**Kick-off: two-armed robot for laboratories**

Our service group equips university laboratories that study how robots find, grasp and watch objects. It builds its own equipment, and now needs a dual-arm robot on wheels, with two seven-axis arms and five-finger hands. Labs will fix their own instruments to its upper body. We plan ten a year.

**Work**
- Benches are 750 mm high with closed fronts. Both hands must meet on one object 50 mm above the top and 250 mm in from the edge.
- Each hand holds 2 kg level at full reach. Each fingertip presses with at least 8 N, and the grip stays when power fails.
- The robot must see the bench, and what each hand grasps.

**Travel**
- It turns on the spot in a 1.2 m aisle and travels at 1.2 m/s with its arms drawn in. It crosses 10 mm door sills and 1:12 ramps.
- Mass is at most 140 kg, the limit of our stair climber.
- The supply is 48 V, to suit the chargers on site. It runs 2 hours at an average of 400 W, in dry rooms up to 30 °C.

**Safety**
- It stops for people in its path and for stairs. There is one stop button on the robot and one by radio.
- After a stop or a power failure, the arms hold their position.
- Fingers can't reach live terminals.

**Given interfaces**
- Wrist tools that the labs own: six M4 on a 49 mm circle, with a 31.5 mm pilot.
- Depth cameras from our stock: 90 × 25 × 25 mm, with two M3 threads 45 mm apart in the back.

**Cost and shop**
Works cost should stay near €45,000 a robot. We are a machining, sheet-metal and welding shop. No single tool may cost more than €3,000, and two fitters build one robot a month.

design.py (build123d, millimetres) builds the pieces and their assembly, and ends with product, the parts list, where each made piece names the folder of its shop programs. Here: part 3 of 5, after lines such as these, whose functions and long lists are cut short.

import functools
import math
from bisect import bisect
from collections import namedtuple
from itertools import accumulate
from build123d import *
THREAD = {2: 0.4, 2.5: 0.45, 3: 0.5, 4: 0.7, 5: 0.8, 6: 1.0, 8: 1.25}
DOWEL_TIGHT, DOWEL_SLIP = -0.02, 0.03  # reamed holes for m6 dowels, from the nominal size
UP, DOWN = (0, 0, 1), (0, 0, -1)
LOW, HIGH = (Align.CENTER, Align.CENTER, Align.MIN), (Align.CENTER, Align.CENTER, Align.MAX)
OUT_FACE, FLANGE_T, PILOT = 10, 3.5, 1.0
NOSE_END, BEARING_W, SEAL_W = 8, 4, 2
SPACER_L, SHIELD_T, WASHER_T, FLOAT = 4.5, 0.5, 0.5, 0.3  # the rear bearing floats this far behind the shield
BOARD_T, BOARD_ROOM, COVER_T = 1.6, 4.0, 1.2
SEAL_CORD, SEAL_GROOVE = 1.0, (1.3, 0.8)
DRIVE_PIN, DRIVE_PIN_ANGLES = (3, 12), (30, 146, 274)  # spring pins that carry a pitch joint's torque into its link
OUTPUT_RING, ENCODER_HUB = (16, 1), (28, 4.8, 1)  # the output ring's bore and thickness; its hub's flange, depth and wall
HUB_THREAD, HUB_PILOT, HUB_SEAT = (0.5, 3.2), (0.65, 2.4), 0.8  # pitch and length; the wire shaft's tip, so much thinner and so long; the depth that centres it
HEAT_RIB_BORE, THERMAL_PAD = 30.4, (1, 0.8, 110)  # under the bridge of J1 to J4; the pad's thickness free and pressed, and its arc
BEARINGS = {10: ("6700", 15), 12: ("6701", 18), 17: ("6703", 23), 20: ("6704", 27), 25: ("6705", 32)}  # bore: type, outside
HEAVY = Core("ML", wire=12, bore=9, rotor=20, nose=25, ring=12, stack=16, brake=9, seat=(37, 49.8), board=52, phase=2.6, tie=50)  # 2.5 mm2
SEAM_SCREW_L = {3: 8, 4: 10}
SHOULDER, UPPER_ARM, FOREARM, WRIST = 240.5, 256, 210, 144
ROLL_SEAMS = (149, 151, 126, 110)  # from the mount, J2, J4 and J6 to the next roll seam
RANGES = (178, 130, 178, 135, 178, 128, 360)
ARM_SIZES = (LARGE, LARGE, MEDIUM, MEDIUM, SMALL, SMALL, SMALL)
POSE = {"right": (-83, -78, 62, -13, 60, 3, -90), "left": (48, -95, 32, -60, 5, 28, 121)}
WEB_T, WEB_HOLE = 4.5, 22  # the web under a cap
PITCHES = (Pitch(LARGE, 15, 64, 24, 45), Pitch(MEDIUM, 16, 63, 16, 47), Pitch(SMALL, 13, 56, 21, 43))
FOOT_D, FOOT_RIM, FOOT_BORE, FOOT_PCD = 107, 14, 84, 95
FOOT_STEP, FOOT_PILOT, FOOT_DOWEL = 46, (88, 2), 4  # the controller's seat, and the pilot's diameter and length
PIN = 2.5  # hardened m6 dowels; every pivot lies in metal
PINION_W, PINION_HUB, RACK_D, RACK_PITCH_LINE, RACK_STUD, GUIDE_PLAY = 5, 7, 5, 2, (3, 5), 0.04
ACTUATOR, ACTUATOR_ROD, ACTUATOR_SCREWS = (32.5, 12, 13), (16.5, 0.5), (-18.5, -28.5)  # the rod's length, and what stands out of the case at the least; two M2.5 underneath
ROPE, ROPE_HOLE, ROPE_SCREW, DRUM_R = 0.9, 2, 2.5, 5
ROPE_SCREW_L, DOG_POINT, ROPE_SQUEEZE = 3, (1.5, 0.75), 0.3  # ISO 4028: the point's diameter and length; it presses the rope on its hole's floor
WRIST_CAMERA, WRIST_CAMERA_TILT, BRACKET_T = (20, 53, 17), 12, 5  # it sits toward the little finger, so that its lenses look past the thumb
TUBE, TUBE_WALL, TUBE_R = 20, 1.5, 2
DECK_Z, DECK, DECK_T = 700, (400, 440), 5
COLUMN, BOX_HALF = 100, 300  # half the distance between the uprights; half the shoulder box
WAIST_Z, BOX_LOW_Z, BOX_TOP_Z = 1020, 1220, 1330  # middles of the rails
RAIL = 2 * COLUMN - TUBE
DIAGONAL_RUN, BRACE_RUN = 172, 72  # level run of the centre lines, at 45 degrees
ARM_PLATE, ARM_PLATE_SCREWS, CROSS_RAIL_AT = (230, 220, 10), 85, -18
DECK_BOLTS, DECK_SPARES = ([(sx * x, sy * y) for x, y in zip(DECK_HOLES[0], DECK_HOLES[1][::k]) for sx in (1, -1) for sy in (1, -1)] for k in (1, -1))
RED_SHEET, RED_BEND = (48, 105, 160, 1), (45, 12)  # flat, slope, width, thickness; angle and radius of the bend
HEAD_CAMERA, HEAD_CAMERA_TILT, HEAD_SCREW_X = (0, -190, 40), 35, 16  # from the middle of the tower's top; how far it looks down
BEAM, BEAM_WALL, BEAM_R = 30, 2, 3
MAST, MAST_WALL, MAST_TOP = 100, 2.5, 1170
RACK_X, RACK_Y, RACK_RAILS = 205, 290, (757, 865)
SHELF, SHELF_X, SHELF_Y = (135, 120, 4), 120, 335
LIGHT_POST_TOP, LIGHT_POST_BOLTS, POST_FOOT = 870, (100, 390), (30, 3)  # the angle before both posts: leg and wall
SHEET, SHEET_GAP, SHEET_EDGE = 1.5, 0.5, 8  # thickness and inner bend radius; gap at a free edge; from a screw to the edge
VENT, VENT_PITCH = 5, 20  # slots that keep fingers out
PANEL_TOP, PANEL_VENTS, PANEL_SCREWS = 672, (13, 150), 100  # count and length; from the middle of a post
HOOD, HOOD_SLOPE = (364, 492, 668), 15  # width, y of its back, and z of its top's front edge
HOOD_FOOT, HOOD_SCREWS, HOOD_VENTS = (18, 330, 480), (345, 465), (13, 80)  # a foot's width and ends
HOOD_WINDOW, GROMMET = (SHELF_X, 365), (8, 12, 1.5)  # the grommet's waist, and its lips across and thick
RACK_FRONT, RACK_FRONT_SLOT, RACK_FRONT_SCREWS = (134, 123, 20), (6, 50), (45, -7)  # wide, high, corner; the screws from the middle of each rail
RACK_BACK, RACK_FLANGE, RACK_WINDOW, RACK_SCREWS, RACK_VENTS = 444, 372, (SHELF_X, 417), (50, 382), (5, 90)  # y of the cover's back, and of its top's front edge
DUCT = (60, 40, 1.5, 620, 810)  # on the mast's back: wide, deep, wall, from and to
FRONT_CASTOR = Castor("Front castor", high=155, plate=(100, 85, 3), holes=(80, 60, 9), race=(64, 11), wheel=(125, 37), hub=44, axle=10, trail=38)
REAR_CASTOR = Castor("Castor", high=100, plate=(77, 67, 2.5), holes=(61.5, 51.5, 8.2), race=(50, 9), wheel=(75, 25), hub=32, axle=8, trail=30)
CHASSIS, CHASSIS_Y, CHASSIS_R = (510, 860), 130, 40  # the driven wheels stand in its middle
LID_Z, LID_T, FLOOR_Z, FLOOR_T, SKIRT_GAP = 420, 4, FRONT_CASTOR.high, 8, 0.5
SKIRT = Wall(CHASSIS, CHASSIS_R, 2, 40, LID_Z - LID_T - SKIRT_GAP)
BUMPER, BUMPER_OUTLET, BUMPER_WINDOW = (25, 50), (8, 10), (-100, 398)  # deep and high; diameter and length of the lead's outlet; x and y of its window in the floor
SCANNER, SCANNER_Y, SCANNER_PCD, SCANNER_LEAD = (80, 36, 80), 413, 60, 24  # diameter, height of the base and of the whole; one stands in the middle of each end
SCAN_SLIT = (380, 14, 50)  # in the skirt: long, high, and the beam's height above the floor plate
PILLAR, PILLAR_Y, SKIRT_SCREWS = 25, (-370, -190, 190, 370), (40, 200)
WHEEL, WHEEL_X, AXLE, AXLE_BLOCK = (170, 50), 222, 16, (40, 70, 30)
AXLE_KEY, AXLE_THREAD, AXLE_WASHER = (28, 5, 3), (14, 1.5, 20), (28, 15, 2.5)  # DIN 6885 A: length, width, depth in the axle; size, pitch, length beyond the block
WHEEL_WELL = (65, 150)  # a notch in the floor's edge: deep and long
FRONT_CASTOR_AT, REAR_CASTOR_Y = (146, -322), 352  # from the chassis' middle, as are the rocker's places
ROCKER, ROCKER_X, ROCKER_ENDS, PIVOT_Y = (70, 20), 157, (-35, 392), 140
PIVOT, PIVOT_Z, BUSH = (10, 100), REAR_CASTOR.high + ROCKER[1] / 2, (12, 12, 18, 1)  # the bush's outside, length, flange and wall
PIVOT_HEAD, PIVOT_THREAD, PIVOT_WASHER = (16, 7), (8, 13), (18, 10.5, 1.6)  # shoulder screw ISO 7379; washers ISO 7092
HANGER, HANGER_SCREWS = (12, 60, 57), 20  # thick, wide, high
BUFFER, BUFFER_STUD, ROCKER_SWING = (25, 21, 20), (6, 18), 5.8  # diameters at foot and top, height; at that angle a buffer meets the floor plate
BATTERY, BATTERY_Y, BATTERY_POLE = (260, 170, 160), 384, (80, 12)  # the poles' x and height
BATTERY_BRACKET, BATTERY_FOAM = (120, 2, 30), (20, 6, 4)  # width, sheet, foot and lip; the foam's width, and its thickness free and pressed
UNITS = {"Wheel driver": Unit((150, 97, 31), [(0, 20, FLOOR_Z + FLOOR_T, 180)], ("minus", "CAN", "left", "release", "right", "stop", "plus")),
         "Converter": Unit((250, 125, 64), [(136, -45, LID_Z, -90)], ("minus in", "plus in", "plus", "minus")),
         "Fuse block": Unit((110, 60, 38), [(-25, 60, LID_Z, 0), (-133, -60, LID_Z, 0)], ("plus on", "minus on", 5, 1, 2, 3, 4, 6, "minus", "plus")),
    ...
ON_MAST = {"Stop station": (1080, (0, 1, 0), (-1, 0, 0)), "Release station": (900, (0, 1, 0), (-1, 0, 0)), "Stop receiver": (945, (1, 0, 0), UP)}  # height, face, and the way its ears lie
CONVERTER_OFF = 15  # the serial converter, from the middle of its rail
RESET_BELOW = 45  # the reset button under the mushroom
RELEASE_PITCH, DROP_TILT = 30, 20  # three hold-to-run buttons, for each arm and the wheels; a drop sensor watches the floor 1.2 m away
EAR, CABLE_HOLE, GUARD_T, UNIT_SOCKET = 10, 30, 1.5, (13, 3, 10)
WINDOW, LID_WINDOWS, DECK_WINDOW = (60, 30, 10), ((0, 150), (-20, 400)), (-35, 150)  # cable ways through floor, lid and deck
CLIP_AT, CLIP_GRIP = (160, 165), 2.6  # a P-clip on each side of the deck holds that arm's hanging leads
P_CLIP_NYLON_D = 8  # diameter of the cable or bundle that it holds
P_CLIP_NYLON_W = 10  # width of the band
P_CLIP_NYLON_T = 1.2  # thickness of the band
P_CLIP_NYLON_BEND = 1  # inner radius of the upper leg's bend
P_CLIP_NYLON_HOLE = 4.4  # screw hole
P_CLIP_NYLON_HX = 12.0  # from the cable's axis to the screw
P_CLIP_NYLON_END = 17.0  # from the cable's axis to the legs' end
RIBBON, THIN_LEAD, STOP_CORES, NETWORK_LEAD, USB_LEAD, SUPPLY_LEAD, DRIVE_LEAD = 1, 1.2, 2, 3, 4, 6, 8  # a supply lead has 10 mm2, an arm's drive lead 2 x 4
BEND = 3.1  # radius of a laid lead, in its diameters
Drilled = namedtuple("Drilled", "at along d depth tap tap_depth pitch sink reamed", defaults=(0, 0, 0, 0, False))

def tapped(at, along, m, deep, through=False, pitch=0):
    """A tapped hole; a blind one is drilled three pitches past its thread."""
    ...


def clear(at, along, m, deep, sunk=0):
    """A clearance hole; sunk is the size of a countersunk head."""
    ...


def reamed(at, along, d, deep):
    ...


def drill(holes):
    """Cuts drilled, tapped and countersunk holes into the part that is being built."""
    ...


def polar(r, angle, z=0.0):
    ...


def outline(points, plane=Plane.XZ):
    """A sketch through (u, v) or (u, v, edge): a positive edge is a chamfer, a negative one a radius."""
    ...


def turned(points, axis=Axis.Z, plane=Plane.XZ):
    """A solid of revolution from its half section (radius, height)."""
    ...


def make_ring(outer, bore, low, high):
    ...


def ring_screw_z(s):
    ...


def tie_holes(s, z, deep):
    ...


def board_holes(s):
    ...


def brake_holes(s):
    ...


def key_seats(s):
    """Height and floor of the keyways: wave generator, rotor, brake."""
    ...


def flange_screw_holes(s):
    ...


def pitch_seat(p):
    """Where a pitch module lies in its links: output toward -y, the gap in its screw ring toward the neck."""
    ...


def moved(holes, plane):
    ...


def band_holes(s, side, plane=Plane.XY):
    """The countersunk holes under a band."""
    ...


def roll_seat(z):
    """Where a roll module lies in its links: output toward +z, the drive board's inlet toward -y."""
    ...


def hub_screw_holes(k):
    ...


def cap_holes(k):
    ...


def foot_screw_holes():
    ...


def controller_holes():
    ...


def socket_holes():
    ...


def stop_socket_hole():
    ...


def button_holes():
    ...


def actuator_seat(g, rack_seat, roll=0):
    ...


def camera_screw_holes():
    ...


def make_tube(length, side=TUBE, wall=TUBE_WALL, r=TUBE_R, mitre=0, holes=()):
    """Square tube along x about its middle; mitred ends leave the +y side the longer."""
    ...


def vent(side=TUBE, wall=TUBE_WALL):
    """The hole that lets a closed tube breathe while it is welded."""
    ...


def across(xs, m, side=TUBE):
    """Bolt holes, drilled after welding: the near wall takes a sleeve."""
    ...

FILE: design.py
def frame_tubes():
    """The sawn lengths of the frame: length, mitre, vent, bolt holes."""
    return {"Upright": (BOX_TOP_Z - TUBE / 2 - DECK_Z, 0, vent(), []),
            "Top rail": (2 * BOX_HALF, 0, [], []),
            "Rail": (RAIL, 0, vent(), []),
            "Wing rail": (BOX_HALF - COLUMN - TUBE / 2, 0, [], []),
            "Wing post": (BOX_TOP_Z - BOX_LOW_Z - TUBE, 0, vent(), []),
            "Camera rail": (RAIL, 0, vent(), across((-HEAD_SCREW_X, HEAD_SCREW_X), 4)),
            "Diagonal": (DIAGONAL_RUN * math.sqrt(2), 45, vent(), across((-ARM_PLATE_SCREWS, ARM_PLATE_SCREWS), 5)),
            "Foot brace": (BRACE_RUN * math.sqrt(2), 45, vent(), [])}


def make_frame_tube(name):
    length, mitre, vents, bolts = frame_tubes()[name]
    return make_tube(length, mitre=mitre, holes=vents + bolts)


def stand_tubes():
    """The sawn lengths of the stand and the rack: length, vent, bolt holes."""
    post = RACK_RAILS[1] + BEAM / 2 - LID_Z
    thread = lambda at, along: tapped(at, along, 4, BEAM_WALL, through=True)
    panels = [h for x in (-PANEL_SCREWS, PANEL_SCREWS) for h in (thread((x, BEAM / 2, 0), (0, -1, 0)), thread((x, 0, BEAM / 2), DOWN))]
    front = [thread((side * RACK_FRONT_SCREWS[0], RACK_FRONT_SCREWS[1], BEAM / 2), DOWN) for side in (1, -1)]
    under = [thread((CONVERTER_OFF + h.at[0], -BEAM / 2, 0), (0, 1, 0)) for h in unit_holes(UNITS["Serial converter"].size)]
    return {"Stand post": (DECK_Z - DECK_T - BEAM - LID_Z, vent(BEAM, BEAM_WALL), panels),
            "Stand end rail": (DECK[0], [], across((-DECK_BOLTS[0][0], DECK_BOLTS[0][0]), 6, BEAM)),
            "Stand side rail": (DECK[1] - 2 * BEAM, vent(BEAM, BEAM_WALL), across((-DECK_BOLTS[4][1], DECK_BOLTS[4][1]), 6, BEAM)),
            "Rack post": (post, [], across([z - post / 2 for z in LIGHT_POST_BOLTS], 6, BEAM)),
            "Rack rail": (RACK_X - BEAM / 2 - MAST / 2, vent(BEAM, BEAM_WALL), front + under)}


def make_stand_tube(name):
    length, vents, bolts = stand_tubes()[name]
    return make_tube(length, BEAM, BEAM_WALL, BEAM_R, holes=vents + bolts)


def mast_place():
    return along((0, (DECK[1] + MAST) / 2, (LID_Z + MAST_TOP) / 2), UP, (1, 0, 0))


def mast_holes():
    seats = {name: mast_place().inverse() * unit_places(name)[0] for name in ON_MAST}
    return [tapped(tuple(point(seat, h.at[:2])), tuple(way(seat, DOWN)), 4, MAST_WALL, through=True) for name, seat in seats.items() for h in unit_holes(UNITS[name].size)]


def make_mast():
    return make_tube(MAST_TOP - LID_Z, MAST, MAST_WALL, 2 * MAST_WALL, holes=mast_holes())


def make_mast_cap():
    with BuildPart() as cap:
        with BuildSketch():
            RectangleRounded(MAST - 2, MAST - 2, 5)
            Circle(CABLE_HOLE / 2, mode=Mode.SUBTRACT)
        extrude(amount=SHELF[2])
    return cap.part


def light_post_holes():
    return [tapped((z - (LIGHT_POST_TOP - LID_Z) / 2, BEAM / 2, 0), (0, -1, 0), 6, 12) for z in LIGHT_POST_BOLTS]


def post_foot_thread():
    return [tapped((0.6 * POST_FOOT[0] - (LIGHT_POST_TOP - LID_Z) / 2, 0, BEAM / 2), DOWN, 5, 9)]


def make_light_post():
    with BuildPart() as post:
        with BuildSketch(Plane.YZ):
            RectangleRounded(BEAM, BEAM, 2)
        extrude(amount=(LIGHT_POST_TOP - LID_Z) / 2, both=True)
        drill(light_post_holes() + post_foot_thread())
    return post.part


def post_foot_place():
    return Pos(RACK_X + BEAM / 2, RACK_Y - BEAM / 2, LID_Z) * Rot(0, 0, 180)


def post_foot_holes():
    """One for the light post, and two for the lid."""
    leg, wall = POST_FOOT
    return [clear((-BEAM / 2, wall, 0.6 * leg), (0, -1, 0), 5, wall)] + [clear((x, 0.6 * leg, wall), DOWN, 5, wall) for x in (0, BEAM / 2)]


def make_post_foot():
    leg, wall = POST_FOOT
    with BuildPart() as foot:
        extrude(outline([(0, 0), (0, leg), (wall, leg), (wall, wall), (leg, wall), (leg, 0)], Plane.YZ), BEAM, both=True)
        drill(post_foot_holes())
    return foot.part


def unit_holes(size):
    return [clear((x, 0, 2), DOWN, 4, 2) for x in (-(size[0] + EAR) / 2, (size[0] + EAR) / 2)]


def unit_places(name):
    if name == "Serial converter":
        return [facing((SHELF_X + CONVERTER_OFF, RACK_Y, RACK_RAILS[0] - BEAM / 2), DOWN, (1, 0, 0))]
    if name in ON_MAST:
        z, face, ears = ON_MAST[name]
        return [facing(Vector(0, (DECK[1] + MAST) / 2, z) + Vector(face) * MAST / 2, face, ears)]
    return [Pos(x, y, z) * Rot(0, 0, turn) for x, y, z, turn in UNITS[name].places]


def unit_threads(z, thick, origin=(0, 0)):
    """The tapped holes for all equipment that stands at this height, from the middle of the plate's top."""
    at = [point(place, h.at) for name, unit in UNITS.items() for place in unit_places(name) if place.position.Z == z for h in unit_holes(unit.size)]
    return [tapped((x - origin[0], y - origin[1], 0), DOWN, 4, thick, through=True) for x, y, _ in at]


def make_plate(size, thick, r, holes, windows=()):
    """A flat plate whose top lies on z = 0; windows are (x, y, long, wide, corner radius)."""
    with BuildPart() as plate:
        with BuildSketch():
            RectangleRounded(*size, r)
            for x, y, long, wide, corner in windows:
                with Locations((x, y)):
                    RectangleRounded(long, wide, corner, mode=Mode.SUBTRACT)
        extrude(amount=-thick)
        drill(holes)
    return plate.part


def make_edge_guard(thick):
    """A rubber channel round the edge of a cable window; the plate's top is z = 0."""
    with BuildPart() as guard:
        for grown, low, high, mode in ((4, -thick - GUARD_T, GUARD_T, Mode.ADD), (5, -thick, 0, Mode.SUBTRACT), (0, -thick, 0, Mode.ADD), (-GUARD_T, -thick - GUARD_T, GUARD_T, Mode.SUBTRACT)):
            with BuildSketch(Plane.XY.offset(low)):
                RectangleRounded(WINDOW[0] + 2 * grown, WINDOW[1] + 2 * grown, WINDOW[2] + grown)
            extrude(amount=high - low, mode=mode)
    return guard.part


def make_p_clip_nylon_band():
    r, b = P_CLIP_NYLON_D / 2 + P_CLIP_NYLON_T / 2, P_CLIP_NYLON_BEND + P_CLIP_NYLON_T / 2  # to the middle of the band: the loop, the upper leg's bend
    zl, zu = r + P_CLIP_NYLON_T / 2, 1.5 * P_CLIP_NYLON_T + 0.2
    fall = math.asin((zl - zu - b) / (r + b))
    xb = (r + b) * math.cos(fall)
    deg = math.degrees(fall)
    with BuildPart() as band:
        with BuildLine(Plane.XZ) as path:
            Line((P_CLIP_NYLON_END, P_CLIP_NYLON_T / 2), (0, P_CLIP_NYLON_T / 2))
            CenterArc((0, zl), r, -90, -270 - deg)
            CenterArc((xb, zu + b), b, 180 - deg, 90 + deg)
            Line((xb, zu), (P_CLIP_NYLON_END, zu))
        with BuildSketch(Plane(origin=(P_CLIP_NYLON_END, 0, P_CLIP_NYLON_T / 2), x_dir=(0, 1, 0), z_dir=(-1, 0, 0))):
            Rectangle(P_CLIP_NYLON_W, P_CLIP_NYLON_T)
        sweep(path=path.line)
        with Locations((P_CLIP_NYLON_HX, 0)):
            Cylinder(P_CLIP_NYLON_HOLE / 2, 10, mode=Mode.SUBTRACT)
        fillet(band.edges().filter_by(Axis.Z).group_by(Axis.X)[-1], 0.4 * P_CLIP_NYLON_W)  # the legs' rounded ends
    return band.part


def deck_holes():
    clips = [tapped((side * CLIP_AT[0], CLIP_AT[1] + P_CLIP_NYLON_HX, 0), DOWN, 4, DECK_T, through=True) for side in (1, -1)]
    return [clear((x, y, 0), DOWN, 6, DECK_T) for x, y in DECK_BOLTS + DECK_SPARES] + clips + unit_threads(DECK_Z, DECK_T)


def make_deck():
    return make_plate(DECK, DECK_T, 5, deck_holes(), [(*DECK_WINDOW, *WINDOW)])


def shelf_holes():
    cover = [tapped((h.at[0] - SHELF_X, h.at[1] - SHELF_Y, 0), DOWN, 4, SHELF[2], through=True) for h in rack_cover_holes()]
    return cover + [h for z in RACK_RAILS for h in unit_threads(z + BEAM / 2 + SHELF[2], SHELF[2], (SHELF_X, SHELF_Y))]


def make_shelf():
    return make_plate(SHELF[:2], SHELF[2], 5, shelf_holes())


def vent_slots(count, long, at):
    with BuildSketch() as slots:
        with Locations(at):
            with GridLocations(VENT_PITCH, 0, count, 1):
                SlotOverall(long, VENT, rotation=90)
    return slots.sketch


def sensor_lead(copy):
    """x and z at which a drop sensor's lead passes a cover."""
    return UNITS["Drop sensor"].places[copy][0], LID_Z + UNITS["Drop sensor"].size[2] / 2


def make_grommet():  # the sheet's outer face is z = 0
    waist, lips, thick = GROMMET
    return turned([(USB_LEAD / 2, -SHEET - thick), (lips / 2, -SHEET - thick, -1), (lips / 2, -SHEET), (waist / 2, -SHEET), (waist / 2, 0), (lips / 2, 0), (lips / 2, thick, -1), (USB_LEAD / 2, thick)])


def panel_holes(wide):
    middle = (LID_Z + DECK_Z - DECK_T - BEAM) / 2
    return [clear((sx * (wide - BEAM) / 2, middle + sy * PANEL_SCREWS, 0), DOWN, 4, SHEET) for sx in (1, -1) for sy in (1, -1)]


def make_stand_panel(wide, front=False):  # for a side of the stand that is so wide; y is the height above the ground, and z = 0 the outer face
    low = LID_Z + SHEET_GAP
    with BuildPart() as panel:
        with BuildSketch():
            with Locations((0, (low + PANEL_TOP) / 2)):
                RectangleRounded(wide - BEAM + 2 * SHEET_EDGE, PANEL_TOP - low, 4)
            if front:
                with Locations(sensor_lead(0)):
                    Circle(GROMMET[0] / 2, mode=Mode.SUBTRACT)
        extrude(amount=-SHEET)
        extrude(vent_slots(*PANEL_VENTS, (0, PANEL_TOP - 30 - PANEL_VENTS[1] / 2)), -SHEET, mode=Mode.SUBTRACT)
        drill(panel_holes(wide))
    return panel.part


def hood_holes():
    return [clear((side * (HOOD[0] / 2 + HOOD_FOOT[0] - 7), y, LID_Z + SHEET), DOWN, 4, SHEET) for side in (1, -1) for y in HOOD_SCREWS]


def hood_top(x=0, y=DECK[1] / 2 + SHEET):
    """The hood's sloping top above a place on the lid; without one, at its front edge."""
    return Pos(x, y, HOOD[2] - (y - DECK[1] / 2) * math.tan(math.radians(HOOD_SLOPE))) * Rot(-HOOD_SLOPE, 0, 0)


def hood_top_cuts():
    """The notch round mast and duct, and the window under the rack, from the top's front edge."""
    back, spot = DECK[1] / 2 + MAST, lambda x, y: tuple(point(hood_top().inverse() * hood_top(x, y))[:2])
    with BuildSketch() as cuts:
        for wide, end in ((MAST, back), (DUCT[0], back + DUCT[1])):
            with Locations(spot(0, end + 1)):
                Rectangle(wide + 2, 2 * MAST, align=(Align.CENTER, Align.MAX))
        with Locations(spot(*HOOD_WINDOW)):
            RectangleRounded(*WINDOW)
    return cuts.sketch


def hood_side():
    """y and z of a side's corners, from its bend down."""
    back, low = HOOD[1] - SHEET, LID_Z + 2 * SHEET + SHEET_GAP
    (_, y0, z0), (_, y1, z1) = ((end * Pos(0, 0, -3 * SHEET)).position for end in (hood_top(), hood_top(0, back)))
    return [(y0, z0), (y1, z1), (back, z1 - 2 * SHEET), (back, low), (y0, low)]


def hood_back_cuts():
    """Vents, the grommet's hole, and the notches through which switch and socket reach in with their terminals."""
    slots = vent_slots(*HOOD_VENTS, (0, hood_top(0, HOOD[1]).position.Z - 25 - HOOD_VENTS[1] / 2))
    with BuildSketch() as cuts:
        add(slots)
        with Locations(sensor_lead(1)):
            Circle(GROMMET[0] / 2)
        for (long, _, high), ((x, *_),), _ in (UNITS["Main switch"], UNITS["Charge socket"]):
            with Locations((x, LID_Z)):
                RectangleRounded(long + 2, 2 * high + 2, 1)
    return cuts.sketch


def make_hood():  # a hat section with a sloping top and two feet
    (foot, start, end), t, side, x = HOOD_FOOT, SHEET, hood_side(), HOOD[0] / 2
    low = side[-1][1]
    with BuildPart() as hood:
        extrude(outline([(0, 0), (x, 0, -2 * t), (x, -3 * t), (x - t, -3 * t), (x - t, -t, -t), (0, -t)], Plane(hood_top() * Plane.XZ.location)), -math.dist(*side[:2]))
        extrude(outline(side, Plane.YZ.offset(x)), -t)
        extrude(outline([(x - t, low), (x - t, LID_Z, -2 * t), (x + foot, LID_Z), (x + foot, LID_Z + t), (x, LID_Z + t, -t), (x, low)], Plane.XZ.offset(-start)), start - end)
        mirror(about=Plane.YZ)
        extrude(hood_top() * hood_top_cuts(), -t, mode=Mode.SUBTRACT)
        drill(hood_holes())
    return hood.part


def make_hood_back():  # y is the height above the ground, and z = 0 the inner face
    wide, top, low = HOOD[0], hood_top(0, HOOD[1] - SHEET).position.Z, LID_Z + SHEET_GAP
    with BuildPart() as back:
        extrude(outline([(-wide / 2, low), (wide / 2, low), (wide / 2, top, -2 * SHEET), (-wide / 2, top, -2 * SHEET)], Plane.XY), -SHEET)
        extrude(hood_back_cuts(), -SHEET, mode=Mode.SUBTRACT)
    return back.part


def make_duct():  # body and lid are drawn as one
    wide, deep, wall, low, high = DUCT
    with BuildPart() as duct:
        with BuildSketch():
            RectangleRounded(wide, deep, 2 * wall)
            offset(amount=-wall, mode=Mode.SUBTRACT)
        extrude(amount=high - low)
    return duct.part


def rack_front_holes():
    return [clear((sx * RACK_FRONT_SCREWS[0], sy * (RACK_RAILS[1] - RACK_RAILS[0]) / 2, 0), DOWN, 4, SHEET) for sx in (1, -1) for sy in (1, -1)]


def make_rack_front():
    return make_plate(RACK_FRONT[:2], SHEET, RACK_FRONT[2], rack_front_holes(), [(0, 15, *RACK_FRONT_SLOT, 2.5)])


def rack_cover_box():
    """Its sides as x and the y at which each ends, behind the mast and behind the post; its lower edge as y and z, which follows the hood; and its top."""
    sides = (MAST / 2, DECK[1] / 2 + MAST + SHEET_GAP), (RACK_X - BEAM / 2, RACK_Y + BEAM / 2 + SHEET_GAP)
    return sides, [(y, hood_top(0, y).position.Z + SHEET_GAP) for y in (RACK_Y, RACK_BACK - 3 * SHEET)], RACK_RAILS[1] + BEAM / 2 + SHELF[2] + SHEET


def rack_cover_holes():
    return [clear((SHELF_X + side * RACK_SCREWS[0], RACK_SCREWS[1], rack_cover_box()[2]), DOWN, 4, SHEET) for side in (1, -1)]


def rack_vents():
    return vent_slots(*RACK_VENTS, (SHELF_X, sum(RACK_RAILS) / 2))


def make_rack_cover():  # a back with two sides, hung on the upper shelf by its top
    (((x0, y0), (x1, y1)), (high, (knee, low)), top), back, t = rack_cover_box(), RACK_BACK, SHEET
    with BuildPart() as cover:
        extrude(outline([(x0, y0), (x0, back, -2 * t), (x1, back, -2 * t), (x1, y1), (x1 - t, y1), (x1 - t, back - t, -t), (x0 + t, back - t, -t), (x0 + t, y0)], Plane.XY.offset(low)),
                top - low - 2 * t - SHEET_GAP)
        extrude(outline([high, (knee, low), (high[0], low)], Plane.YZ), x1, mode=Mode.SUBTRACT)
        extrude(outline([(back, top - 10), (back, top, -2 * t), (RACK_FLANGE, top), (RACK_FLANGE, top - t), (back - t, top - t, -t), (back - t, top - 10)], Plane.YZ.offset(SHELF_X)),
                (x1 - x0) / 2 - 2 * t - SHEET_GAP, both=True)
        with BuildSketch(Plane.XY.offset(top)):
            with Locations(RACK_WINDOW):
                RectangleRounded(*WINDOW)
        extrude(amount=-t, mode=Mode.SUBTRACT)
        extrude(Plane.XZ.offset(-back) * rack_vents(), t, mode=Mode.SUBTRACT)
        drill(rack_cover_holes())
    return cover.part


def arm_plate_bolts():
    return [clear((x, y, 0), DOWN, 5, ARM_PLATE[2]) for x in (-ARM_PLATE_SCREWS, ARM_PLATE_SCREWS) for y in (-COLUMN, COLUMN)]


def foot_bolt_holes():
    return [clear((*h.at[:2], -ARM_PLATE[2]), UP, 5, ARM_PLATE[2]) for h in foot_screw_holes()]


def arm_plate_holes():
    return arm_plate_bolts() + foot_bolt_holes() + [reamed(polar(FOOT_PCD / 2, 180), DOWN, FOOT_DOWEL + DOWEL_SLIP, ARM_PLATE[2])]


def make_arm_plate():
    with BuildPart() as plate:
        with BuildSketch():
            RectangleRounded(*ARM_PLATE[:2], 6)
        extrude(amount=-ARM_PLATE[2])
        revolve(outline([(0, 0), (FOOT_PILOT[0] / 2, 0), (FOOT_PILOT[0] / 2, -FOOT_PILOT[1] - 0.5), (0, -FOOT_PILOT[1] - 0.5)]), Axis.Z, mode=Mode.SUBTRACT)
        drill(arm_plate_holes())
    return plate.part


def make_red_sheet():  # its flat lies along -x, and the bend starts at x = 0
    (level, slope, wide, thick), (angle, r) = RED_SHEET, RED_BEND
    with BuildPart() as sheet:
        with BuildSketch(Plane.XZ):
            with BuildLine():
                Line((-level, thick / 2), (0, thick / 2))
                bend = JernArc((0, thick / 2), (1, 0), r + thick / 2, angle)
                PolarLine(bend @ 1, slope, angle)
            trace(line_width=thick)
        extrude(amount=wide / 2, both=True)
    return sheet.part


def head_camera_seat():
    return Plane(Pos(HEAD_CAMERA) * Rot(90 + HEAD_CAMERA_TILT, 0, 0))


def head_screw_holes():
    return [clear((x, -COLUMN, BRACKET_T), DOWN, 4, BRACKET_T) for x in (-HEAD_SCREW_X, HEAD_SCREW_X)]


def make_camera_bracket():  # z = 0 is the top of the tower
    seat, (_, y, z), front = head_camera_seat(), HEAD_CAMERA, -COLUMN - TUBE / 2
    with BuildPart() as bracket:
        extrude(outline([(front + TUBE, 0), (front + TUBE, BRACKET_T, 1), (front - BRACKET_T, BRACKET_T, 1), (front - BRACKET_T, -TUBE, 1), (front - 0.2, -TUBE), (front - 0.2, 0)], Plane.YZ), 23, both=True)
        extrude(outline([(front + 16, 1), (front + 16, 56, -4), (front + 6, 56, -4), (front + 2, 24, -8), (y + 6, z - 2), (y + 9, z - 8), (front - 2, -TUBE + 3), (front - 2, 1)], Plane.YZ), 6, both=True)
        extrude(outline([(-32, -12, -5), (32, -12, -5), (32, 10, -5), (-32, 10, -5)], seat), -BRACKET_T)
        extrude(outline([(-6, -11), (6, -11), (6, 2), (-6, 2)], seat), -12)
        drill(head_screw_holes() + moved(camera_screw_holes(), seat))
    return bracket.part


def make_lock_nut(m):  # ISO 10511, DIN 985
    flats, high = {4: (7, 5), 5: (8, 6.2), 6: (10, 7), 8: (13, 9.2), 14: (22, 14)}[m]
    with BuildPart() as nut:
        with BuildSketch():
            RegularPolygon(flats / 2, 6, major_radius=False)
        extrude(amount=0.7 * high)
        Cylinder(flats / 2 - 0.2, high, align=LOW)
        Cylinder(m / 2, high, align=LOW, mode=Mode.SUBTRACT)
    return nut.part


# ---------------------------------------------------------------- Chassis
def pillar_spots():
    return [(side * (CHASSIS[0] / 2 - SKIRT.t - PILLAR / 2), y) for side in (1, -1) for y in PILLAR_Y]


def pillar_holes():
    length = LID_Z - LID_T - FLOOR_Z - FLOOR_T
    ends = [tapped((0, 0, 0), UP, 8, 18), tapped((0, 0, length), DOWN, 8, 18)]
    return ends + [tapped((PILLAR / 2, 0, z), (-1, 0, 0), 4, 10) for z in SKIRT_SCREWS]


def make_pillar():
    with BuildPart() as pillar:
        Box(PILLAR, PILLAR, LID_Z - LID_T - FLOOR_Z - FLOOR_T, align=LOW)
        drill(pillar_holes())
    return pillar.part


def lid_holes():
    foot = [tapped(tuple(point(Pos(0, -CHASSIS_Y, -LID_Z) * post_foot_place(), h.at[:2])), DOWN, 5, LID_T, through=True) for h in post_foot_holes()[1:]]
    hood = [tapped((h.at[0], h.at[1] - CHASSIS_Y, 0), DOWN, 4, LID_T, through=True) for h in hood_holes()]
    return [clear((x, y, 0), DOWN, 8, LID_T) for x, y in pillar_spots()] + foot + hood + unit_threads(LID_Z, LID_T, (0, CHASSIS_Y))


def make_lid():
    return make_plate(CHASSIS, LID_T, CHASSIS_R, lid_holes(), [(x, y - CHASSIS_Y, *WINDOW) for x, y in LID_WINDOWS])


def castor_place(x, y, z):
    """A castor that trails as the robot drives forward."""
    return Pos(x, y, z) * Rot(0, 0, -90)


def front_castor_place(side):
    return castor_place(side * FRONT_CASTOR_AT[0], CHASSIS_Y + FRONT_CASTOR_AT[1], FLOOR_Z)


def rear_castor_seat():
    """Under a rocker, from its pivot."""
    return castor_place(0, REAR_CASTOR_Y - PIVOT_Y, -ROCKER[1] / 2)


def pivot_place(side):
    return Pos(side * ROCKER_X, CHASSIS_Y + PIVOT_Y, PIVOT_Z)


def hanger_places(side):
    return [pivot_place(side) * Pos(k * ((ROCKER[0] + HANGER[0]) / 2 + BUSH[3] + 0.1), 0) for k in (1, -1)]


def bracket_places():
    return [Pos(0, BATTERY_Y, FLOOR_Z + FLOOR_T) * Rot(0, 0, 90 * k) * Pos(0, BATTERY[1 - k % 2] / 2) for k in range(4)]


def castor_holes(c):
    (long, wide, d), thick = c.holes, c.plate[2]
    return [Drilled((sx * long / 2, sy * wide / 2, -thick), UP, d, thick) for sx in (1, -1) for sy in (1, -1)]


def axle_block_threads():
    return [tapped((0, y, AXLE_BLOCK[2] / 2), DOWN, 8, 18) for y in (-24, 24)]


def half_places():
    """The rear half of the chassis and the front half, which is the same turned round."""
    return {"rear": Pos(0, CHASSIS_Y), "front": Pos(0, CHASSIS_Y) * Rot(0, 0, 180)}


def scanner_place():
    """On one half of the floor; x looks inward."""
    return Pos(0, SCANNER_Y, FLOOR_Z + FLOOR_T) * Rot(0, 0, -90)


def pillar_foot_holes():
    return [clear((x, y, -FLOOR_T), UP, 8, FLOOR_T) for x, y in pillar_spots()]


def floor_holes():
    under = lambda places, holes: [(*point(Pos(0, -CHASSIS_Y) * place, h.at)[:2], 0) for place in places for h in holes]
    halves = half_places().values()
    passing = {8: under(map(front_castor_place, (1, -1)), castor_holes(FRONT_CASTOR)),
               6: under(hanger_places(1) + hanger_places(-1), hanger_threads()),
               5: under([half * scanner_place() for half in halves], scanner_holes())}
    holes = [clear(at, DOWN, m, FLOOR_T) for m, spots in passing.items() for at in spots] + [tapped(at, DOWN, 5, FLOOR_T, through=True) for at in under(bracket_places(), bracket_holes())]
    return holes + pillar_foot_holes() + unit_threads(FLOOR_Z + FLOOR_T, FLOOR_T, (0, CHASSIS_Y))


def make_floor():
    inset, wells = SKIRT.t + SKIRT_GAP, [(side * CHASSIS[0] / 2, 0, 2 * WHEEL_WELL[0], WHEEL_WELL[1], 6) for side in (1, -1)]
    return make_plate([v - 2 * inset for v in CHASSIS], FLOOR_T, CHASSIS_R - inset, floor_holes(), wells + [(*(k * v for v in BUMPER_WINDOW), *WINDOW) for k in (0, 1, -1)])


def skirt_holes():
    return [clear((side * CHASSIS[0] / 2, y, FLOOR_Z + FLOOR_T + z), (-side, 0, 0), 4, SKIRT.t) for side in (1, -1) for y in PILLAR_Y[2:] for z in SKIRT_SCREWS]


def skirt_window():
    """The scanner stands out through it, and sweeps 170 degrees through its slit; y is the height above the ground."""
    (d, _, top), (long, high, beam) = SCANNER, SCAN_SLIT
    with BuildSketch() as window:
        with Locations((0, FLOOR_Z + FLOOR_T + top / 2)):
            RectangleRounded(d + 4, top + 4, 3)
        with Locations((0, FLOOR_Z + FLOOR_T + beam)):
            SlotOverall(long, high)
    return window.sketch


def bumper_lead_hole():
    return Drilled((0, CHASSIS[1] / 2, SKIRT.low + BUMPER[1] / 2), (0, -1, 0), BUMPER_OUTLET[0] + 1, SKIRT.t)


def make_skirt():  # one half, at its height above the ground
    with BuildPart() as half:
        with BuildSketch(Plane.XY.offset(SKIRT.low)):
            RectangleRounded(*SKIRT.size, SKIRT.r)
            offset(amount=-SKIRT.t, mode=Mode.SUBTRACT)
            split(bisect_by=Plane.ZX.offset(SKIRT_GAP))
        extrude(amount=SKIRT.high - SKIRT.low)
        extrude(Plane.XZ.offset(-CHASSIS[1] / 2) * skirt_window(), SKIRT.t, mode=Mode.SUBTRACT)
        drill([*skirt_holes(), bumper_lead_hole()])
    return half.part


def make_bumper():  # a switching strip in foam, stuck round half of the skirt
    (deep, high), (outlet, outlet_l) = BUMPER, BUMPER_OUTLET
    with BuildPart() as bumper:
        with BuildSketch(Plane.XY.offset(SKIRT.low)):
            RectangleRounded(*(v + 2 * deep for v in SKIRT.size), SKIRT.r + deep)
        extrude(amount=high)
        fillet(edges().filter_by(Plane.XY), deep / 2)
        with BuildSketch(Plane.XY.offset(SKIRT.low)):
            RectangleRounded(*SKIRT.size, SKIRT.r)
        extrude(amount=high, mode=Mode.SUBTRACT)
        split(bisect_by=Plane.ZX.offset(SKIRT_GAP))
        with Locations(bumper_lead_hole().at):
            Cylinder(outlet / 2, outlet_l, rotation=(90, 0, 0), align=LOW)
    return bumper.part


def scanner_holes():
    return [tapped(polar(SCANNER_PCD / 2, a), UP, 5, 10) for a in (-90, 0, 90)]


def make_scanner():
    d, base, _ = SCANNER
    with BuildPart() as scanner:
        revolve(outline([(0, 0), (d / 2, 0, 1), (d / 2, base, -4), (0, base)]), Axis.Z)
        drill(scanner_holes())
    return scanner.part


def make_scanner_hood():  # the beam leaves it 50 above the foot
    d, base, top = SCANNER
    return turned([(0, base), (d / 2 - 12, base), (d / 2 - 3, top - 6), (d / 2 - 3, top, -3), (0, top)])


def buffer_holes():
    return [tapped((0, y, ROCKER[1] / 2), DOWN, BUFFER_STUD[0], ROCKER[1], through=True) for y in (-PIVOT_Y, PIVOT_Y)]


def rocker_holes():
    wide, thick = ROCKER
    block = [clear((0, h.at[1] - PIVOT_Y, thick / 2), DOWN, 8, thick) for h in axle_block_threads()]
    castor = [tapped(tuple(point(rear_castor_seat(), h.at[:2])), UP, 8, thick, through=True) for h in castor_holes(REAR_CASTOR)]
    bushes = [reamed((side * wide / 2, 0, 0), (-side, 0, 0), BUSH[0], wide / 2)._replace(sink=BUSH[0] + 1) for side in (1, -1)]  # H7, for bushes to ISO 3547
    return bushes + block + castor + buffer_holes()


def make_rocker():  # about its pivot
    with BuildPart() as rocker:
        with BuildSketch(Plane.XZ.offset(PIVOT_Y - ROCKER_ENDS[1])):
            Rectangle(*ROCKER)
        extrude(amount=ROCKER_ENDS[1] - ROCKER_ENDS[0])
        drill(rocker_holes())
    return rocker.part


def hanger_threads():
    return [tapped((0, y, FLOOR_Z - PIVOT_Z), DOWN, 6, 17) for y in (-HANGER_SCREWS, HANGER_SCREWS)]


def hanger_holes():
    return [reamed((HANGER[0] / 2, 0, 0), (-1, 0, 0), PIVOT[0], HANGER[0])._replace(sink=PIVOT[0] + 1)] + hanger_threads()


def make_hanger():  # about the pivot
    with BuildPart() as hanger:
        with Locations((0, 0, FLOOR_Z - PIVOT_Z)):
            Box(*HANGER, align=HIGH)
        drill(hanger_holes())
    return hanger.part


def make_bush():  # its flange stands on z = 0; the outside is drawn as sold, and the bore as pressed in
    (seat, length, flange, wall), bore = BUSH, PIVOT[0] / 2 + 0.01
    outer = seat / 2 + 0.02
    return turned([(bore, wall - length), (outer, wall - length, 0.3), (outer, 0), (flange / 2, 0), (flange / 2, wall), (bore, wall, -0.9)])


def make_pivot_screw():  # its ground shoulder is f9; the nut seats on the shoulder, and leaves the hangers free
    (d, length), (across, high), (m, thread) = PIVOT, PIVOT_HEAD, PIVOT_THREAD
    r = d / 2 - 0.015
    with BuildPart() as screw:
        revolve(outline([(0, -length - thread), (m / 2, -length - thread, 0.8), (m / 2, -length), (r, -length, 0.3), (r, 0), (across / 2, 0), (across / 2, high, 0.6), (0, high)]), Axis.Z)
        with BuildSketch(Plane.XY.offset(high)):
            RegularPolygon(d / 4, 6, major_radius=False)
        extrude(amount=-0.6 * high, mode=Mode.SUBTRACT)
    return screw.part


def make_washer(outer, bore, thick):
    return make_ring(outer, bore, 0, thick)


def make_buffer():  # rubber and stud are drawn as one
    (foot, top, high), (m, length) = BUFFER, BUFFER_STUD
    return turned([(0, -length), (m / 2, -length, 0.6), (m / 2, 0), (foot / 2, 0), (top / 2, high), (0, high)])


def axle_block_holes():
    return [reamed((AXLE_BLOCK[0] / 2, 0, 0), (-1, 0, 0), AXLE, AXLE_BLOCK[0])._replace(sink=AXLE + 0.8)] + axle_block_threads()


def axle_keyway():
    """Its width, and how far its floor lies from the axis."""
    _, wide, deep = AXLE_KEY
    return wide, AXLE / 2 + wide - deep + 0.3


def axle_key_seat():
    """From the hub motor's middle."""
    return Plane((ROCKER_X - WHEEL_X, AXLE / 2 - AXLE_KEY[2], 0), x_dir=(1, 0, 0), z_dir=(0, 1, 0))


def make_axle_block():
    with BuildPart() as block:
        Box(*AXLE_BLOCK)
        drill(axle_block_holes())
        Box(AXLE_BLOCK[0], *axle_keyway()[::-1], align=(Align.CENTER, Align.MIN, Align.CENTER), mode=Mode.SUBTRACT)
    return block.part


def axle_thread():
    """It starts inside the block, so that the nut draws the axle's shoulder tight."""
    (m, pitch, length), face = AXLE_THREAD, ROCKER_X - WHEEL_X - AXLE_BLOCK[0] / 2
    return {"male": True, "d": m, "pitch": pitch, "from": [face + 2, 0, 0], "to": [face - length, 0, 0]}


def make_hub_motor_axle():  # the stator with its keyed axle; x points outward
    thread, shoulder, r = axle_thread(), ROCKER_X - WHEEL_X + AXLE_BLOCK[0] / 2, AXLE / 2 - 0.01
    start, end, tip = thread["from"][0], thread["to"][0], thread["d"] / 2
    with BuildPart() as stator:
        revolve(outline([(end, 0), (end, tip, 1), (start, tip), (start, r, 0.5), (shoulder, r), (shoulder, 11), (-18, 11), (-18, 55), (18, 55), (18, 0)], Plane.XY), Axis.X)
        with BuildSketch(axle_key_seat()):
            SlotOverall(*AXLE_KEY[:2])
        extrude(amount=AXLE_KEY[1], mode=Mode.SUBTRACT)
    return stator.part


def make_hub_motor_wheel():
    r, half = WHEEL[0] / 2, WHEEL[1] / 2
    return turned([(-half, 11.05), (-half, r, -12), (half, r, -12), (half, 0), (18.5, 0), (18.5, 55.5), (-18.5, 55.5), (-18.5, 11.05)], Axis.X, Plane.XY)


def make_castor_plate(c):
    long, wide, thick = c.plate
    with BuildPart() as plate:
        with BuildSketch():
            RectangleRounded(long, wide, 6)
        extrude(amount=-thick)
        Cylinder(c.race[0] / 2, c.race[1], align=HIGH)
        drill(castor_holes(c))
    return plate.part


def castor_axle(c):
    return (-c.trail, 0, c.wheel[0] / 2 - c.high)

def make_castor_fork(c):
    (x, _, z), r, top, half = castor_axle(c), c.race[0] / 2, -c.race[1] - 0.1, c.hub / 2 + c.plate[2]
    with BuildPart() as fork:
        extrude(outline([(3 - r, top), (r - 5, top), (x + 9, z - 9, -6), (x - 10, z - 9, -6)]), half, both=True)
        with Locations((0, 0, top - 3)):
            Box(2 * c.high, c.hub, c.high, align=HIGH, mode=Mode.SUBTRACT)
        with Locations((x, 0, z)):
            Cylinder(c.axle / 2, 2 * half, rotation=(90, 0, 0))
    return fork.part


def make_castor_wheel(c):
    r, half, bore, hub = c.wheel[0] / 2, c.wheel[1] / 2, c.axle / 2 + 0.05, c.hub / 2 - 0.2
    return turned([(bore, -hub), (bore + 5, -hub), (bore + 5, -half), (r, -half, -5), (r, half, -5), (bore + 5, half), (bore + 5, hub), (bore, hub)])


def make_battery():
    with BuildPart() as battery:
        Box(*BATTERY, align=LOW)
        fillet(edges().filter_by(Axis.X), 5)
        with Locations(*[(side * BATTERY_POLE[0], 0, BATTERY[2]) for side in (1, -1)]):
            Cylinder(8, BATTERY_POLE[1], align=LOW)
    return battery.part


def bracket_holes():
    wide, t, foot = BATTERY_BRACKET
    return [clear((x, t + foot / 2 + 3, t), DOWN, 5, t) for x in (-wide / 4, wide / 4)]


def make_battery_bracket():  # y = 0 lies against the battery: a foot on the floor, and a lip over the battery
    (wide, t, foot), top = BATTERY_BRACKET, BATTERY[2] + BATTERY_FOAM[2]
    with BuildPart() as bracket:
        extrude(outline([(t + foot, 0), (t + foot, t), (t, t, -t), (t, top + t, -2 * t), (-foot, top + t), (-foot, top), (0, top, -t), (0, 0, -2 * t)], Plane.YZ), wide / 2, both=True)
        drill(bracket_holes())
    return bracket.part


def make_battery_foam():  # under a bracket's lip, at its free thickness
    (long, _, lip), (wide, free, pressed) = BATTERY_BRACKET, BATTERY_FOAM
    with BuildPart() as foam:
        with Locations((0, wide / 2 - lip, BATTERY[2] + pressed)):
            Box(long, wide, free, align=HIGH)
    return foam.part


def unit_sockets(name):
    """The middle of each socket's floor."""
    (long, wide, high), _, labels = UNITS[name]
    pitch = min(20, (long - 6) / len(labels))
    return {label: (pitch * (k - (len(labels) - 1) / 2), UNIT_SOCKET[1] - wide / 2, high / 2) for k, label in enumerate(labels)}


def make_unit(name):
    """A bought case with two mounting ears, cooling ribs on top and a row of terminals or sockets in front."""
    (long, wide, high), _, labels = UNITS[name]
    mushroom = turned([(0, 0), (14, 0), (14, 18), (20, 18), (20, 32, -8), (0, 32)])
    with BuildPart() as unit:
        with BuildSketch():
            RectangleRounded(long, wide, 3)
        extrude(amount=high)
        Box(long + 2 * EAR, wide / 2, 2, align=LOW)
        if name == "Stop station":
            with Locations((0, RESET_BELOW / 3, high)):
                add(mushroom)
                with Locations((0, -RESET_BELOW)):
                    Cylinder(11, 10, align=LOW)
        elif name == "Release station":
            with Locations((0, 0, high)):
                with GridLocations(0, RELEASE_PITCH, 1, 3):
                    Cylinder(11, 10, align=LOW)
        elif name == "Drop sensor":
            with Locations(Pos(0, wide / 2, high / 2) * Rot(90 - DROP_TILT, 0, 0)):
                Cylinder(9, 10)
        elif name == "Main switch":
            with Locations((0, 0, high)):
                Cylinder(22, 6, align=LOW)
                Box(44, 10, 22, align=LOW)
        else:
            with Locations((0, 0, high)):
                with GridLocations(8, 0, int(long / 8) - 1, 1):
                    Box(3, wide - 10, 4, mode=Mode.SUBTRACT)
        with Locations(*unit_sockets(name).values()):
            Box(min(UNIT_SOCKET[0], (long - 6) / len(labels) - 2), *UNIT_SOCKET[1:], align=(Align.CENTER, Align.MAX, Align.CENTER), mode=Mode.SUBTRACT)
        drill(unit_holes((long, wide, high)))
    return unit.part


# ---------------------------------------------------------------- Lists that the layout fills
PLACES, BODIES = {}, {"frame": []}
JOINS, JOINTS, STOPS, COUPLES, DRIVES, TOOLS, CABLES, ORDER = ([] for _ in range(8))


def point(place, p=(0, 0, 0)):
    return [round(v, 4) for v in (place * Pos(*p)).position]


def way(place, v=UP):
    return [round(c, 6) for c in ((place * Pos(*v)).position - place.position).normalized()]


def facing(at, z, x=None):
    return Plane(at, x_dir=x, z_dir=z).location


def put(piece, body, place):
    """Places one more copy of a piece on a body, and gives its name."""
    PLACES.setdefault(piece, []).append(place)
    name = f"{piece}-{len(PLACES[piece])}"
    BODIES.setdefault(body, []).append(name)
    return name


def last_copy(piece):
    return f"{piece}-{len(PLACES[piece])}"


def copies(piece, shape):
    return [place * shape for place in PLACES[piece]]


def bring(steps, names, place, side, travel):
    """A step of assembly: these copies come from that side of the place."""
    steps.append({"put": list(names), "from": way(place, side), "travel": travel})


def fit(steps, piece, body, place, side=UP, travel=30):
    name = put(piece, body, place)
    bring(steps, [name], place, side, travel)
    return name


def aside(steps, group, inner, place, side, travel):
    """A group that is built aside, and then brought in."""
    steps.append({"group": group, "steps": inner})
    bring(steps, ["@" + group], place, side, travel)


def screw_in(steps, piece, body, place, holes, lift=0.0):
    """A screw in each of these holes, its seat lifted above the mouth; parallel ones go in at one step."""
    seats = [place * facing(h.at, -Vector(h.along)) * Pos(0, 0, lift) for h in holes]
    travel = float(piece.rpartition("x")[2]) + 2
    names = [put(piece, body, seat) for seat in seats]
    for group in [range(len(holes))] if len({tuple(h.along) for h in holes}) == 1 else [[k] for k in range(len(holes))]:
        bring(steps, [names[k] for k in group], seats[group[0]], UP, travel)
    return names


def hinge(name, on, moves, place, axis=UP, **more):
    JOINTS.append({"name": name, "type": "hinge", "on": on, "moves": moves, "at": point(place), "axis": way(place, axis), **more})


def cable(d, finish, *stations):
    """Stations are (body, place, point) or (body, place, point, direction)."""
    CABLES.append({"d": d, "finish": finish, "through": [[body, point(place, p), *[way(place, v) for v in along]] for body, place, p, *along in stations]})


def laid(d, *corners):
    """The stations of a lead that runs straight between corners (body, place, point), and bends round each."""
    spots = [(place * Pos(*p)).position for _, place, p in corners]
    legs = [(b - a).normalized() for a, b in zip(spots, spots[1:])]
    stations = [(corners[0][0], Pos(), spots[0], legs[0])]
    for (body, *_), spot, before, after in zip(corners[1:], spots[1:], legs, legs[1:]):
        reach = BEND * d * math.tan(math.radians(before.get_angle(after)) / 2)
        stations += [(body, Pos(), spot - before * reach, before)] + [(body, Pos(), spot + after * reach, after)] * (reach > 0.1)
    return stations + [(corners[-1][0], Pos(), spots[-1], legs[-1])]


def via(body, place, *points):
    return [(body, place, p) for p in points]


def made(folder, material, finish):
    return {"folder": folder, "material": material, "finish": finish}


def bought(name, material, finish, grams, holes=()):
    threads = [{"male": False, "d": h.tap, "pitch": h.pitch, "from": list(h.at), "to": list(Vector(h.at) + Vector(h.along) * h.tap_depth)} for h in holes if h.tap]
    return {"bought": name, "material": material, "finish": finish, "grams": grams, **({"threads": threads} if threads else {})}


def male(d, pitch, start, end):
    return {"threads": [{"male": True, "d": d, "pitch": pitch, "from": [0, 0, start], "to": [0, 0, end]}]}


def rack_stud():
    m, length = RACK_STUD
    return {"threads": [{"male": True, "d": m, "pitch": THREAD[m], "from": [0, 0, 0], "to": [-length, 0, 0]}]}


def hub_thread(s, on_shaft):
    """The fine thread between a wire shaft and its encoder hub."""
    pitch, length = HUB_THREAD
    start = s.wire_end + (HUB_PILOT[1] if on_shaft else ENCODER_HUB[1] - length)
    return {"threads": [{"male": on_shaft, "d": s.core.wire, "pitch": pitch, "from": [0, 0, start], "to": [0, 0, start + length]}]}


def bearing(steps, bore, inner, outer, z, side, seats, travel=2 * BEARING_W):
    """A ball bearing from height z up; inner and outer are (body, place), seats the copies that grip its rings."""
    name = f"Bearing {BEARINGS[bore][0]}"
    rings = [put(f"{name} inner", inner[0], inner[1] * Pos(0, 0, z)), put(f"{name} outer", outer[0], outer[1] * Pos(0, 0, z))]
    bring(steps, rings, outer[1], side, travel)
    JOINS.extend([ring, seat, "press"] for ring, seat in zip(rings, seats) if seat)
    return rings


def module(name, s, on, moves, base, out):
    """One joint's drive, and the steps that build it. base and out are the places of its fixed side and its output.
    Every screw in the arm goes in with thread locker."""
    size, core, rotor = s.name, s.core.name, f"{name} rotor"
    fixed, spinning, steps = (on, base), (rotor, base), []

    housing = fit(steps, f"Motor housing {size}", on, base)
    seal = fit(steps, f"Glide seal {core}", on, base, DOWN, 50)

    keys = [base * facing((floor, 0, z), (1, 0, 0), UP) for z, floor in key_seats(s)]
    inner = []
    shaft = fit(inner, f"Motor shaft {core}", rotor, base)
    # The bare shaft stands on its collar in a tube, and a sleeve presses the front bearing on by its inner ring
    front = bearing(inner, s.core.nose, spinning, fixed, s.wall, UP, (None, None), NOSE_END - s.wall + 2)
    fit(inner, "Key", rotor, keys[1], UP, 5)
    magnets = fit(inner, f"Rotor {size}", rotor, base, DOWN, 50)
    fit(inner, f"Rotor spacer {core}", rotor, base, DOWN, 30)
    if s.core.brake:
        fit(inner, "Key", rotor, keys[2], UP, 5)
    for z, side in ((NOSE_END - BEARING_W, UP), (s.tail, DOWN)):
        bearing(inner, s.core.wire, (moves, out), spinning, z, side, (None, shaft))
    aside(steps, f"{name} shaft", inner, base, DOWN, 80)
    # That bearing is as wide as the small stator's bore, so the stator goes in after it; a collet holds the shaft's nose against the magnets' pull
    stator = fit(steps, f"Stator {size}", on, base, DOWN, 50)
    fit(steps, "Key", rotor, keys[0], UP, 5)

    inner = []
    rear = fit(inner, f"Rear housing {size}", on, base)
    fit(inner, f"Wave washer {core}", on, base * Pos(0, 0, s.rear_bearing - BEARING_W - WASHER_T), UP, 10)
    back = bearing(inner, s.core.rotor, spinning, fixed, s.rear_bearing - BEARING_W, UP, (shaft, None))
    shield = fit(inner, f"Shield {size}", on, base, UP, 5)
    if s.core.brake:
        bring(inner, [put("Brake body", on, base), put("Brake disc", rotor, base)], base, UP, 15)
        screw_in(inner, "Cap screw M2x12", on, base, brake_holes(s), s.core.brake + SHIELD_T - 2.5)
    aside(steps, f"{name} rear", inner, base, DOWN, 30)

    groove = SEAL_GROOVE[1] - SEAL_CORD / 2
    fit(steps, f"O-ring {size}", on, base * Pos(0, 0, s.back + groove + 0.1), UP, 25)
    body, ring, wave = put(f"Reducer body {size}", on, base), put(f"Reducer output {size}", moves, out), put(f"Wave generator {size}", rotor, base)
    bring(steps, [body, ring, wave], base, UP, 25)
    screw_in(steps, f"Cap screw M2.5x{s.core.tie}", on, base, tie_holes(s, s.plate, 0))
    fit(steps, f"O-ring {size}", moves, out * Pos(0, 0, OUT_FACE - groove - 0.1), UP, 5)
    fit(steps, f"Output flange {size}", moves, out, UP, OUT_FACE - s.wire_end + 3)
    screw_in(steps, "Cap screw M2.5x8", moves, out, flange_screw_holes(s))

    fast = fit(steps, f"Motor encoder ring {core}", rotor, base, DOWN, 15)
    if s.core is HEAVY:  # the pad's adhesive face is stuck on the rib, and the board's screws press it
        JOINS.append([fit(steps, "Thermal pad", on, base * Pos(0, 0, s.rib - THERMAL_PAD[0]), DOWN, 5), rear, "glue"])
    fit(steps, f"Drive board {core}", on, base * facing((0, 0, s.board), DOWN, (1, 0, 0)), UP, 10)
    inner = []
    hub = fit(inner, f"Encoder hub {core}", moves, out)
    slow = fit(inner, "Output encoder ring", moves, out * Pos(0, 0, s.outer_track), UP, 6)
    aside(steps, f"{name} encoder hub", inner, out, DOWN, 9)
    fit(steps, f"Board cover {core}", on, base, DOWN, 10)
    screw_in(steps, "Cap screw M2x12", on, base, board_holes(s), s.board - s.cover)

    JOINS.extend([[seal, housing, "press"], [stator, housing, "glue"], [shield, rear, "glue"], [front[0], shaft, "press"], [wave, shaft, "glue"],
                  [front[1], housing, "glue"], [fast, shaft, "glue"], [slow, hub, "glue"]])
    hinge(rotor, on, rotor, base)
    COUPLES.append({"follows": rotor, "drive": name, "ratio": s.ratio + 1, "between": [wave, ring], "unit": True})
    DRIVES.append({"joint": name, "by": [stator, magnets], "rated": s.rated, "peak": s.peak, "speed": s.speed, "brake": bool(s.core.brake)})
    return steps


def screw_ring(steps, s, body, place, side):
    """Radial screws clamp a link on the reducer (M4 at 2.8 N m, M3 at 1.2), so that friction carries the peak torque; a rubber band lies over them."""
    screw_in(steps, f"Seam screw M{s.screw}x{SEAM_SCREW_L[s.screw]}", body, place, band_holes(s, side), -0.15)
    band = put(f"Band {s.name}", body, place * Pos(0, 0, side * ring_screw_z(s) - s.band / 2))
    steps.append({"put": [band], "in_place": "opened"})


def arm_frames(mount, angles):
    """The place of each link, from the foot to the flange."""
    links = [mount]
    for k, (angle, reach) in enumerate(zip(angles, (SHOULDER, 0, UPPER_ARM, 0, FOREARM, 0, ROLL_SEAMS[3]))):
        links.append(links[-1] * Pos(0, 0, reach) * (Rot(0, angle, 0) if k % 2 else Rot(0, 0, angle)))
    return links


def arm(side, mount):
    """One arm, built aside from the foot out. Gives its steps, bodies, links' places and modules' places."""
    links, steps, seats = arm_frames(mount, POSE[side]), [], []
    bodies = ["frame"] + [f"{side} link {k}" for k in range(1, 8)]
    foot = fit(steps, "Foot", "frame", mount)
    JOINS.append([fit(steps, "Dowel 4x10", "frame", mount * Pos(polar(FOOT_PCD / 2, 180, -4)), DOWN, 8), foot, "press"])
    fit(steps, "Controller board", "frame", mount * facing((0, 0, FOOT_STEP), DOWN, (1, 0, 0)), UP, 55)
    screw_in(steps, "Cap screw M2.5x8", "frame", mount, controller_holes(), BOARD_T)
    for piece, hole in zip(("Stop socket", "Power socket", "Network socket"), [stop_socket_hole(), *socket_holes()]):
        fit(steps, piece, "frame", mount * facing(hole.at, -Vector(hole.along)), UP, 12)

    for k, s in enumerate(ARM_SIZES):
        name, on, moves, before, after = f"{side} J{k + 1}", bodies[k], bodies[k + 1], links[k], links[k + 1]
        if k % 2:
            seat = pitch_seat(PITCHES[k // 2]).location
            base, out = before * seat, after * seat
        else:
            base = before * roll_seat(ROLL_SEAMS[k // 2]).location
            out = base * Rot(0, 0, POSE[side][k])
        seats.append((base, out))
        angle = -POSE[side][k] if k % 2 else POSE[side][k]  # about the module's output
        hinge(name, on, moves, base, range=[-RANGES[k] - angle, RANGES[k] - angle])
        aside(steps, f"{name} module", module(name, s, on, moves, base, out), base, UP, 80)
        screw_ring(steps, s, on, base, -1)
        if k % 2:
            fit(steps, f"Link {k + 1}", moves, after, (0, -1, 0), 20)
            screw_in(steps, "Cap screw M2.5x14", moves, after, hub_screw_holes(k // 2))
            pins = [put("Spring pin 3x12", moves, out * Rot(0, 0, a) * Pos(s.bolt_r, 0, OUT_FACE + FLANGE_T + WEB_T - DRIVE_PIN[1])) for a in DRIVE_PIN_ANGLES]
            bring(steps, pins, out, UP, 30)
            JOINS.extend([pin, last_copy(f"Output flange {s.name}"), "press"] for pin in pins)
        else:
            if k:  # the module is plugged before it goes in; its leads' slack is drawn back into the hub before the cap shuts it
                fit(steps, f"Joint cap {ARM_SIZES[k - 1].name}", on, seats[k - 1][1], UP, 20)
                screw_in(steps, "Cap screw M2.5x8", on, before, cap_holes(k // 2 - 1), 4)
            if k < 6:
                fit(steps, f"Link {k + 1}", moves, after, UP, 20)
            else:  # the button is screwed in first; the lead that hangs out of J7's shaft is plugged into it with the flange held beside the wrist
                inner = []
                fit(inner, "Tool flange", moves, after)
                fit(inner, "Teach button", moves, after * facing(button_holes()[0].at, (0, 1, 0)), UP, 15)
                aside(steps, f"{side} tool flange", inner, after, UP, 20)
            screw_ring(steps, s, moves, out, 1)
    # The arm is rated at its flange: 5 kg, less hand, adapter and camera. In the grasp, 145 further out, the wrist holds 2.7 kg level for any time.
    TOOLS.append({"on": last_copy("Tool flange"), "at": point(links[7], (0, 0, WRIST - ROLL_SEAMS[3])), "payload_kg": 4.3})
    return steps, bodies, links, seats


def pin(steps, length, body, place, *tight):
    """A dowel, centred on this place and pressed into these copies."""
    name = fit(steps, f"Dowel {PIN}x{length}", body, place * Pos(0, 0, -length / 2), UP, 25)
    JOINS.extend([name, copy, "press"] for copy in tight)


def rack_drive(name, g, on, seat, turned_by, pinion, roll=0):
    """The actuator and the rack that work a joint, whose pinion has turned so far from where the rod is drawn in. Gives case, rod and rack, and the case's place."""
    case, per_degree = actuator_seat(g, seat, roll), math.radians(g.r)
    end = actuator_seat(g, seat) * Pos(ACTUATOR_ROD[1] + per_degree * turned_by, 0)
    parts = [put("Actuator case", on, case), put("Actuator rod", f"{name} rod", end), put(f"{g.name} rack", f"{name} rod", end)]
    JOINTS.append({"name": f"{name} rod", "type": "slide", "on": on, "moves": f"{name} rod", "at": point(end), "axis": way(end, (1, 0, 0))})
    COUPLES.append({"follows": f"{name} rod", "drive": name, "ratio": per_degree, "between": [parts[2], pinion], "unit": True})
    # 120 and 220 N at 13 mm/s; the screw locks itself. The peak gives 11 N at a finger's pad, and 15 N at the thumb's
    DRIVES.append({"joint": name, "by": parts[:2], "rated": round(0.12 * g.r, 2), "peak": round(0.22 * g.r, 2), "speed": int(13 / per_degree)})
    return parts, case


def rope_clamp(steps, body, place, drum):
    side = math.copysign(1, drum.z)
    fit(steps, "Set screw M2.5x3", body, place * facing((*drum.clamp, drum.z + side * (ROPE / 2 - ROPE_SQUEEZE + ROPE_SCREW_L)), (0, 0, side)), UP, 12)  # 0.5 N m, with thread locker


def rope_ratio(fixed, driven):
    return (fixed.r + ROPE / 2) / (driven.r + ROPE / 2)


def crossed_rope(joint, drive, carrier, fixed, driven):
    """A fine-stranded stainless rope, 7 x 49, in a figure of eight between two drums (body, place, drum): one run bends the joint, and the other straightens it.
    Both ends pass the fixed drum's hole, where they are drawn tight and clamped."""
    span, loop = driven[1].position - fixed[1].position, []
    lean = math.degrees(math.acos((fixed[2].r + driven[2].r + ROPE) / span.length))
    for (body, place, drum), side in ((fixed, 1), (driven, -1)):
        r, (x, y, _) = drum.r + ROPE / 2, (place.inverse() * Pos(place.position + span * side)).position
        toward, clamp, along = math.degrees(math.atan2(y, x)), Vector(*drum.clamp, drum.z), Vector(polar(1, drum.way))
        mouths = [clamp - along * drum.mouths[0], clamp + along * drum.mouths[1]]
        angle = lambda p: (side * (math.degrees(math.atan2(p.Y, p.X)) - toward)) % 360
        lift = lambda p: math.degrees(max(math.acos(min(1, drum.r / math.hypot(p.X, p.Y))), ROPE_HOLE / drum.r))
        leaves, lands = angle(mouths[0]) - lift(mouths[0]), angle(mouths[1]) + lift(mouths[1])
        on_drum = lambda owner, a: (owner, place, polar(r, toward + side * a, drum.z), polar(side, toward + side * a + 90))
        loop += [on_drum(carrier, lean), *(on_drum(body, a) for a in ((lean + leaves) / 2, leaves)), *((body, place, p, along) for p in (mouths[0], clamp, mouths[1])),
                 *(on_drum(body, a) for a in (lands, (lands + 360 - lean) / 2)), on_drum(carrier, 360 - lean)]
    start, end = len(loop) // 4, 3 * len(loop) // 4  # the two clamps
    for stations in (loop[start:end + 1], loop[end:] + loop[:start + 1]):
        cable(ROPE, "stainless steel", *stations)
    COUPLES.append({"follows": joint, "drive": drive, "ratio": rope_ratio(fixed[2], driven[2]), "cable": True})
